**Hand-over after the visit to the bonding-bar customer**

They build equipotential bonding bars for house installations. They need a clamp that fixes a flat earthing strip, such as the tail of a foundation earth electrode, to the bar's rail. Clamps are sold singly, 50,000 a year. One type must serve every strip, and several clamps may share one strip.

**Given by their bar**
- Rail: nickel-plated brass, 10 x 10 mm, to VDE 0618-1, with one end free during fitting.
- Strips: 30 x 3 mm to 40 x 5 mm, lying across the rail's top face.
- One strip connection may take five 10 mm units of rail, so 50 mm.
- With the clamp tightened, the cover leaves a channel 32 mm wide, centred on the rail, 30 mm above the rail's top face and 15 mm below its underside.

**What they want**
- At least 9 mm of opening above the rail, because the tails come out of the wall bent and burred.
- A loosened clamp stays on the rail.
- Flat screwdriver or spanner, from the front. Their crews' torque tools are set to 3.5 N m.
- At least 1.5 kN of force from each clamp at that torque, dry.
- Fitted once, then opened for measuring. It must still work after ten openings.
- The connection carries a lightning impulse of 100 kA, 10/350 microseconds.
- Dry indoor air under the cover. Contact faces must conduct.
- No more than 75 g each, since the bar hangs on plastic supports.

**Cost:** works cost of 0.70 euro each, packed, with tooling spread over three years.

**Who can make it:** we have turning, milling, press work, injection moulding and assembly in house. Our regular suppliers do die casting, extrusions, springs, cold-headed parts, laser cutting, heat treatment and plating.

# The design

**What the brief comes down to**

The main current should pass straight from strip to rail, so the clamp's first job is to press them together. The hard case is mechanical: the force at 3.5 N m has to go round the strip and rail inside a narrow channel, in a part that costs cents.

**Design decisions**

1. **Two small clamps per strip, facing each other.** A single clamp pressing the middle of a 40 mm strip needs an arm of about 22 mm from its back. At 2.5 kN that is 55 N m of bending, three times what decision 5 finds for a clamp at the edge. So each clamp presses one edge, with its back against that edge. The same part serves both sides and every strip width.

2. **Screw above, frame below the rail.** The screw presses on the strip, and the frame pulls up against the rail's underside. With the screw underneath, a 16 mm shank and 5.2 mm head would need 21.2 mm where the cover leaves 15 mm. From above, the tool also comes from the front.

3. **A window in the back and a notch in the front lip.** The rail passes through the window, which keeps a loose clamp captive. An open hook could be fitted anywhere along the rail but could also fall off, and the free rail end makes threading possible. Both openings are 10.2 mm wide, 0.2 mm more than the rail, with 0.1 mm corners to clear its edges. At 10.8 mm, two clamps on the widest strip could twist by 2.8 degrees each and take 51 mm of rail, 1 mm too much. Each side is held to 0.05 mm, so a rail of 9.9 mm, which I take as the narrowest, has 10.3 - 9.9 = 0.4 mm of side play at most. The sill and notch floor are level, 11.25 mm above the frame's underside. The screw axis is 9.5 mm from the outside of the back, between the two supports, so tightening does not tip the frame. Window and notch also carry the tightening torque into the rail: 3.5 N m over the 16.4 mm between their rounded outer rims is 213 N at most.

4. **M8 screw with a flat point.** With friction of 0.2, force = 3.5 N m / (0.20 + 0.83 + 0.37 mm, for lead, thread and point) = 2.5 kN. An M6 at the same torque gives about 3.4 kN, which the frame would have to carry. The M8 lead angle is 3.2 degrees against a friction angle of about 9 degrees even at a friction of 0.14, so the thread holds itself without a locking part.

5. **Frame 30 mm wide, from 4 mm plate.** The weakest section is the two posts beside the window, each 9.9 x 4 mm.
   - Bending: 2.5 kN x 7.5 mm = 18.8 N m. Over 52.8 mm³ this is 355 MPa.
   - Direct pull: 2.5 kN / 79.2 mm² = 32 MPa. Total: 387 MPa.
   - In 3 mm plate the posts would be fully plastic at this load.
   - In 5 mm plate, a pair on 40 mm strip takes exactly 50 mm of rail, with no play. The body grows from about 53 g to 66 g, and with an 11 g screw the clamp weighs 77 g, over the limit.

6. **S355 steel, one bent strip.** A zinc die casting at the limits of the room (32 mm wide, 5 mm back) would still see about 243 MPa, above its yield of roughly 230 MPa, and zinc creeps under a standing load. Strip yielding at 500 MPa would keep the posts elastic at 2.5 kN. S355 is drawn for its price, but the posts' inner surface yields a little on first tightening. That stays open: either the strip changes to the higher yield, or the jaw's lasting spread over ten openings is worked out before release. The section does not fold: its full plastic moment is 355 MPa x 79.2 mm³ = 28 N m.

7. **Depth 17 mm, inside bends 3.2 mm.** On a 30 mm strip the two backs are 38 mm apart over the outside, so a clamp may be 19 mm deep at most. At 17 mm, 4 mm stays free between the pair. The bend radius is 0.8 of the thickness, which is tight for S355. A gentler 5.2 mm would need 18.4 mm of depth for the two floor bends alone, and leave only 1.2 mm between the pair. So the bends run across the grain, and first samples are checked for cracks.

8. **Height 38.5 mm.** This gives 11.1 mm between point and rail with the thread fully engaged. The window is 16 mm high and stays one plate thickness clear of both bends. Its posts spring about 0.1 mm at the screw, which keeps up pressure as the faces settle.

9. **Screw 16 mm long.** The thread's run-out stops it 2.3 mm above the rail, below the thinnest strip. A 12 mm screw would stop at 6.3 mm and miss every strip. With a 20 mm screw on 5 mm strip, the head would stand 30.2 mm above the rail, too high for the cover.

10. **A flange that carries the thread.** It tapers to a 7.5 mm nose radius about the screw, leaving 3.5 mm of metal round the thread. After a 0.2 mm countersink, 3.8 mm of thread remains, three pitches.

**Making 50,000 a year**

- **Body:** progressive die from coil. At this volume the die costs less per piece than laser cutting and separate bending. Window and notch are pierced slightly narrow, then lip, flange and floor are bent, and one punch through both openings sizes their sides in line.
- **Thread in the body:** drilled and tapped after bending, because the hole reaches into the inside of the top bend and would be pulled out of round if pierced flat.
- **Screw:** cold headed from 23MnB4 wire, hexagon trimmed, slot sawn, thread rolled, tempered to class 8.8. Turning from hexagon bar would cut most of the bar to chips.
- **Both:** barrel zinc plated, 8 micrometres, no paint; the body is tumbled first. The screw's thread is rolled to 7.08 mm pitch diameter to leave room for the zinc.
- **Bought from a catalogue:** nothing.

**Assembly and fitting**

1. Gauge the plated thread, window and notch.
2. Set the body in a nest, flange up.
3. Drive the screw in from above until its head is 4.2 mm above the flange. The jaw then stands 5.45 mm open, enough for the thickest flat strip.
4. Check the height and pack.
5. On site, slide two clamps onto the rail with open sides facing, lay in the strip, push the backs flush against its edges and tighten in turn, holding each clamp square.

**Check against the brief**

| Target | Verdict |
|---|---|
| Strips 30 x 3 to 40 x 5 mm | Met; the point reaches down to 2.3 mm |
| 50 mm of rail | Missed by 0.2 mm at worst, even with strip and plate of nominal size: 48 mm on the widest strip with both backs flush, and 40 + 2 x (4 + 30 x 0.4 / 16.4) = 49.5 mm if both clamps twist by their full side play of 1.4 degrees. Leaning by the 0.25 mm between sill and notch floor adds 2 x 19 x 0.25 / 13 = 0.7 mm. That tolerance or the side play must shrink, and the room for oversize strip and plate must still be checked |
| Channel 32 mm wide | Met; 30.4 mm including side play |
| 30 mm above, 15 mm below the rail | Met; 26.2 mm on the thickest strip, 11.25 mm below |
| 9 mm opening | Met; 11.1 mm with the frame held up against the rail |
| Stays on the rail | Met; the window encloses the rail, so the clamp can leave only over a free end |
| Screwdriver or spanner | Met with a blade or a socket; on 30 mm strip the next head is 11.5 mm from the screw's axis, too close for a wide open-ended spanner at some angles |
| 1.5 kN at 3.5 N m | Met; 1.8 kN with friction of 0.25 and the point bearing on its rim |
| Ten openings | Not shown; the posts yield on first tightening, so decision 6 must be settled first, then the clamp tested |
| 100 kA impulse | To be tested; strip and rail overlap directly on 300 to 400 mm² |
| Indoor air, conducting faces | Bare zinc conducts; its life is to be tested |
| 75 g | Met; 64 g |
| 0.70 euro | Not costed; served by the one-piece stamped body, S355 and the headed screw. Material, work, plating and packing, with tooling spread over 150,000 clamps, must be added up before release |

**Weak spots**

- **The frame has little reserve.** With friction of 0.14 the force reaches 3.4 kN and the posts see 25 N m, close to their 28 N m. At 6 N m they would see about 32 N m even with friction of 0.2, and the jaw could spread for good. The clamp needs the torque tool and a dry thread. The spread at 3.4 kN must be worked out for the thinnest plate before S355 is released. If that sum or the samples show the jaw spreading, higher-yield strip is the first remedy.
- **Sill and notch floor can differ by 0.25 mm.** The body then rocks about 1 degree before both bear, and this lean, added to the full twist, takes the pair past 50 mm of rail.
- **A loose clamp can drop until its lugs no longer guide it.** As delivered and empty it can sink 5.45 mm on the rail, more than the 4.25 mm notch, and twist. With the strip laid in at that opening, the drop is 2.45 mm at most and the lugs guide it. Opened wider for a bent tail, it can sink up to 6 mm and must be held square by hand at first.

design.py (build123d, millimetres) builds the pieces and their assembly, and ends with product, the parts list, where each made piece names the folder of its shop programs. Its other words: bodies: what moves as one, the first standing still; joints: a tree, each at 0 in the pose drawn; order: each copy with the way it comes from, and how far; show: about six seconds of the product at work; stands: false if it is held, hung or bolted down; mounted: what a wall, door or bench holds; comes_out: pulls right out; part_of: the larger machine; yearly: how many are made in a year; spec: the ratings, loads, sizes and flows of such a product; tools: tool points with their payload; tolerances: datums, sizes and fits that matter, by piece.

FILE: design.py
"""Flat-strip clamp for an equipotential bonding rail.

The rail runs through the window and lies in the notch of the lip. The screw
presses one edge of an earthing strip onto it; two clamps face each other.
"""
from math import acos, atan2, hypot, radians, sin, tan

from build123d import *


# Mates: contact rail 10 x 10 (VDE 0618-1), flat strip 30 x 3 to 40 x 5 (IEC 62561-2)
RAIL = 10
STRIP_THIN = 3
STRIP_THICK = 5

# Body: y = 0 is the outside of the back, z = 0 the underside of the floor
BODY_STEEL = "structural steel S355"
PLATE = 4
WIDTH = 30
DEPTH = 17
BEND_R = 0.8 * PLATE
HEIGHT = 38.5
WINDOW_H = 16
SILL_Z = (HEIGHT - WINDOW_H) / 2  # sill and notch floor, which bear under the rail
SEAT_R = 0.1  # corners of window and notch, clear of the rail's edges
SEAT_W = RAIL + 2 * SEAT_R  # window and notch slide on the contact rail (VDE 0618-1)
LIP_H = 15.5
LUG_OUTER_R = 4
LUG_INNER_R = 2
SHOULDER = 7.5  # from the back to where the flange begins to taper, just past the bend
NOSE_R = 7.5
SCREW_Y = NOSE_R - DEPTH  # the nose is round about the screw
EDGE_R = 0.3
MOUTH_D = 8.4  # countersink of the tapped hole
ZINC_UM = 8  # on both pieces

# Clamp screw: M8 (ISO 261), fit 6G/6e (ISO 965) before plating, class 8.8; z = 0 is the underside of the head
THREAD_D = 8
PITCH = 1.25
SCREW_L = 16
HEAD_AF = 13  # spanner size (ISO 272)
HEAD_H = 5.2
CROWN_ANGLE = 30
SLOT_W = 3.2
SLOT_DEPTH = 2.5
BLANK_D = 7.08  # the thread's pitch diameter, within 6e, which leaves room for the zinc
NECK_L = PITCH  # thread run-out under the head (ISO 4017)
NECK_R = 0.4  # fillet under the head (ISO 4017)
POINT_D = 5.5  # flat point (ISO 4753) that bears on the strip
TIP_ANGLE = 30
TIP_CHAMFER = (THREAD_D - POINT_D) / 2 / tan(radians(TIP_ANGLE))

# The screw as delivered, with the jaw open
HEAD_LIFT = 4.2
SLOT_TURN = -5
JAW = HEIGHT + HEAD_LIFT - SCREW_L - SILL_Z - RAIL  # from the point to the rail


def flange_corners():
    """Shoulder, apex and shoulder of the flange in plan; the sides are tangent to the nose."""
    dx, dy = WIDTH / 2, -SHOULDER - SCREW_Y
    half_angle = acos(NOSE_R / hypot(dx, dy)) - atan2(dy, dx)
    return (-dx, -SHOULDER), (0, SCREW_Y - NOSE_R / sin(half_angle)), (dx, -SHOULDER)


def turned_to(gap):
    """Degrees of the screw at which its point stands this far above the rail."""
    return round((gap - JAW) / PITCH * 360, 1)


def make_body():
    with BuildPart() as body:
        # Bent section: shoulder, back, floor and lip
        with BuildSketch(Plane.YZ):
            with BuildLine():
                outside = FilletPolyline((-SHOULDER, HEIGHT), (0, HEIGHT), (0, 0), (-DEPTH, 0), (-DEPTH, LIP_H),
                                         radius=BEND_R + PLATE)
                inside = FilletPolyline((-SHOULDER, HEIGHT - PLATE), (-PLATE, HEIGHT - PLATE), (-PLATE, PLATE),
                                        (PLATE - DEPTH, PLATE), (PLATE - DEPTH, LIP_H), radius=BEND_R)
                Line(outside @ 0, inside @ 0)
                Line(outside @ 1, inside @ 1)
            make_face()
        extrude(amount=WIDTH / 2, both=True)

        # Tapered flange with its round nose
        with BuildSketch(Plane.XY.offset(HEIGHT)) as flange:
            Polygon(*flange_corners(), align=None)
            fillet(flange.vertices().sort_by(Axis.Y)[0], NOSE_R)
        extrude(amount=-PLATE)

        # Rail seat: the window in the back and the notch in the lip, in line
        with BuildSketch(Plane.XZ), Locations((0, HEIGHT / 2)):
            RectangleRounded(SEAT_W, WINDOW_H, SEAT_R)
        extrude(amount=DEPTH, mode=Mode.SUBTRACT)

        # Corners of the two lugs
        corners = body.edges().filter_by(Axis.Y).filter_by_position(Axis.Z, LIP_H - 1, LIP_H + 1).sort_by(Axis.X)
        fillet([corners[0], corners[3]], LUG_OUTER_R)
        fillet(corners[1:3], LUG_INNER_R)

        # Tumbled rims of the plate; the edges across its thickness stay
        fillet([edge for edge in body.edges() if abs(edge.length - PLATE) > 0.01], EDGE_R)

        # Tapped hole
        with Locations((0, SCREW_Y, HEIGHT)):
            CounterSinkHole(THREAD_D / 2, MOUTH_D / 2, PLATE + BEND_R, counter_sink_angle=90)
    return body.part


def make_clamp_screw():
    r, flat = THREAD_D / 2, HEAD_AF / 2
    with BuildPart() as screw:
        # Hexagon head with a chamfered crown
        with BuildSketch():
            RegularPolygon(flat, 6, major_radius=False, rotation=30)
        extrude(amount=HEAD_H)
        Cone(flat + HEAD_H / tan(radians(CROWN_ANGLE)), flat, HEAD_H,
             align=(Align.CENTER, Align.CENTER, Align.MIN), mode=Mode.INTERSECT)

        # Flat point, thread and run-out
        with BuildSketch(Plane.XZ):
            Polygon((0, 0), (0, -SCREW_L), (POINT_D / 2, -SCREW_L), (r, TIP_CHAMFER - SCREW_L), (r, -NECK_L),
                    (BLANK_D / 2, -NECK_L), (BLANK_D / 2, 0), align=None)
        revolve(axis=Axis.Z)
        fillet(screw.edges().filter_by(GeomType.CIRCLE).sort_by_distance((0, 0, 0))[0], NECK_R)

        # Slot, from flat to flat
        with Locations((0, 0, HEAD_H - SLOT_DEPTH / 2)):
            Box(HEAD_AF, SLOT_W, SLOT_DEPTH, mode=Mode.SUBTRACT)
    return screw.part


if __name__ == "__main__":
    assembly = Compound(children=[
        Location((0, 0, 0)) * make_body(),  # Body-1
        Location((0, SCREW_Y, HEIGHT + HEAD_LIFT), (0, 0, SLOT_TURN)) * make_clamp_screw(),  # Clamp screw-1
    ])

SHUT = JAW - HEAD_LIFT + NECK_L - (MOUTH_D - THREAD_D) / 2  # the gap left at the end of the thread
OPEN = HEIGHT - PLATE - TIP_CHAMFER - SILL_Z - RAIL  # the widest with all threads engaged
product = {
    "name": "Flat-strip clamp for an equipotential bonding rail",
    "yearly": 50000,
    "pieces": {
        "Body": {"folder": "body", "material": BODY_STEEL, "finish": "zinc steel",
                 "threads": [{"male": False, "d": THREAD_D, "pitch": PITCH,
                              "from": [0, SCREW_Y, HEIGHT], "to": [0, SCREW_Y, HEIGHT - PLATE]}]},
        "Clamp screw": {"folder": "clamp_screw", "material": "bolt steel 23MnB4", "finish": "zinc steel",
                        "threads": [{"male": True, "d": THREAD_D, "pitch": PITCH,
                                     "from": [0, 0, -NECK_L], "to": [0, 0, TIP_CHAMFER - SCREW_L]}]},
    },
    "bodies": {"frame": ["Body-1"], "screw": ["Clamp screw-1"]},
    # The thread locks itself; with rail and strip in place, the strip ends the travel before the run-out does
    "joints": [{"name": "tighten", "type": "screw", "on": "frame", "moves": "screw",
                "at": [0, SCREW_Y, HEIGHT], "axis": [0, 0, 1], "pitch": PITCH,
                "range": [turned_to(SHUT), turned_to(HEIGHT + PITCH - SILL_Z - RAIL)], "comes_out": True}],
    # The screw is turned in along its thread
    "order": [{"put": ["Body-1"]}, {"put": ["Clamp screw-1"], "from": [0, 0, 1], "travel": SCREW_L}],
    "show": [{"move": {"tighten": turned_to(OPEN)}, "seconds": 1.5},
             {"move": {"tighten": turned_to(STRIP_THICK)}, "seconds": 2.5},
             {"move": {"tighten": turned_to(STRIP_THIN)}, "seconds": 1},
             {"move": {"tighten": 0}, "seconds": 1.5}],
    "stands": False,
    "mounted": ["Body-1"],  # slides on the rail until tightened, then bears on sill and notch only
    "part_of": "equipotential bonding bar",
    # The sill is datum A; the body rocks on the rail until the notch floor bears too.
    # One punch sizes the sides of window and notch in line, which limits the twist on the rail
    "tolerances": {"Body": {
        "datums": [[0, -PLATE / 2, SILL_Z], [SEAT_W / 2, -PLATE / 2, SILL_Z + RAIL], [WIDTH / 3, -PLATE, HEIGHT / 2]],
        "features": [{"at": [0, PLATE / 2 - DEPTH, SILL_Z], "place": 0.25},
                     {"at": [-SEAT_W / 2, -PLATE / 2, SILL_Z + RAIL], "place": 0.05},
                     {"at": [-SEAT_W / 2, PLATE / 2 - DEPTH, SILL_Z + 1], "place": 0.05},
                     {"at": [SEAT_W / 2, PLATE / 2 - DEPTH, SILL_Z + 1], "place": 0.05}]}},
    "spec": {
        "size": [WIDTH, DEPTH, HEIGHT + HEAD_LIFT + HEAD_H],
        "grams": 64,
        "mates": [["Body-1", "contact rail 10x10"], ["Clamp screw-1", "flat strip 40x5"]],
        "swap": {"pull": [0, 1, 0], "grip": "Body-1", "release": "tighten", "live": False, "tools": True},
        # It is at earth potential in a 400 V installation, and carries current only in a fault: amps and
        # watts are what it could bear, and ka is a 10/350 lightning impulse through the pair
        "volts": 400, "amps": 150, "hz": 50, "ka": 100, "watts_lost": 2, "cooling": "AN", "ip": 0,
        "loads": [{"on": "Clamp screw-1", "newtons": 2500, "way": [0, 0, 1],
                   "at": [0, SCREW_Y, HEIGHT + HEAD_LIFT - SCREW_L]}],
    },
}
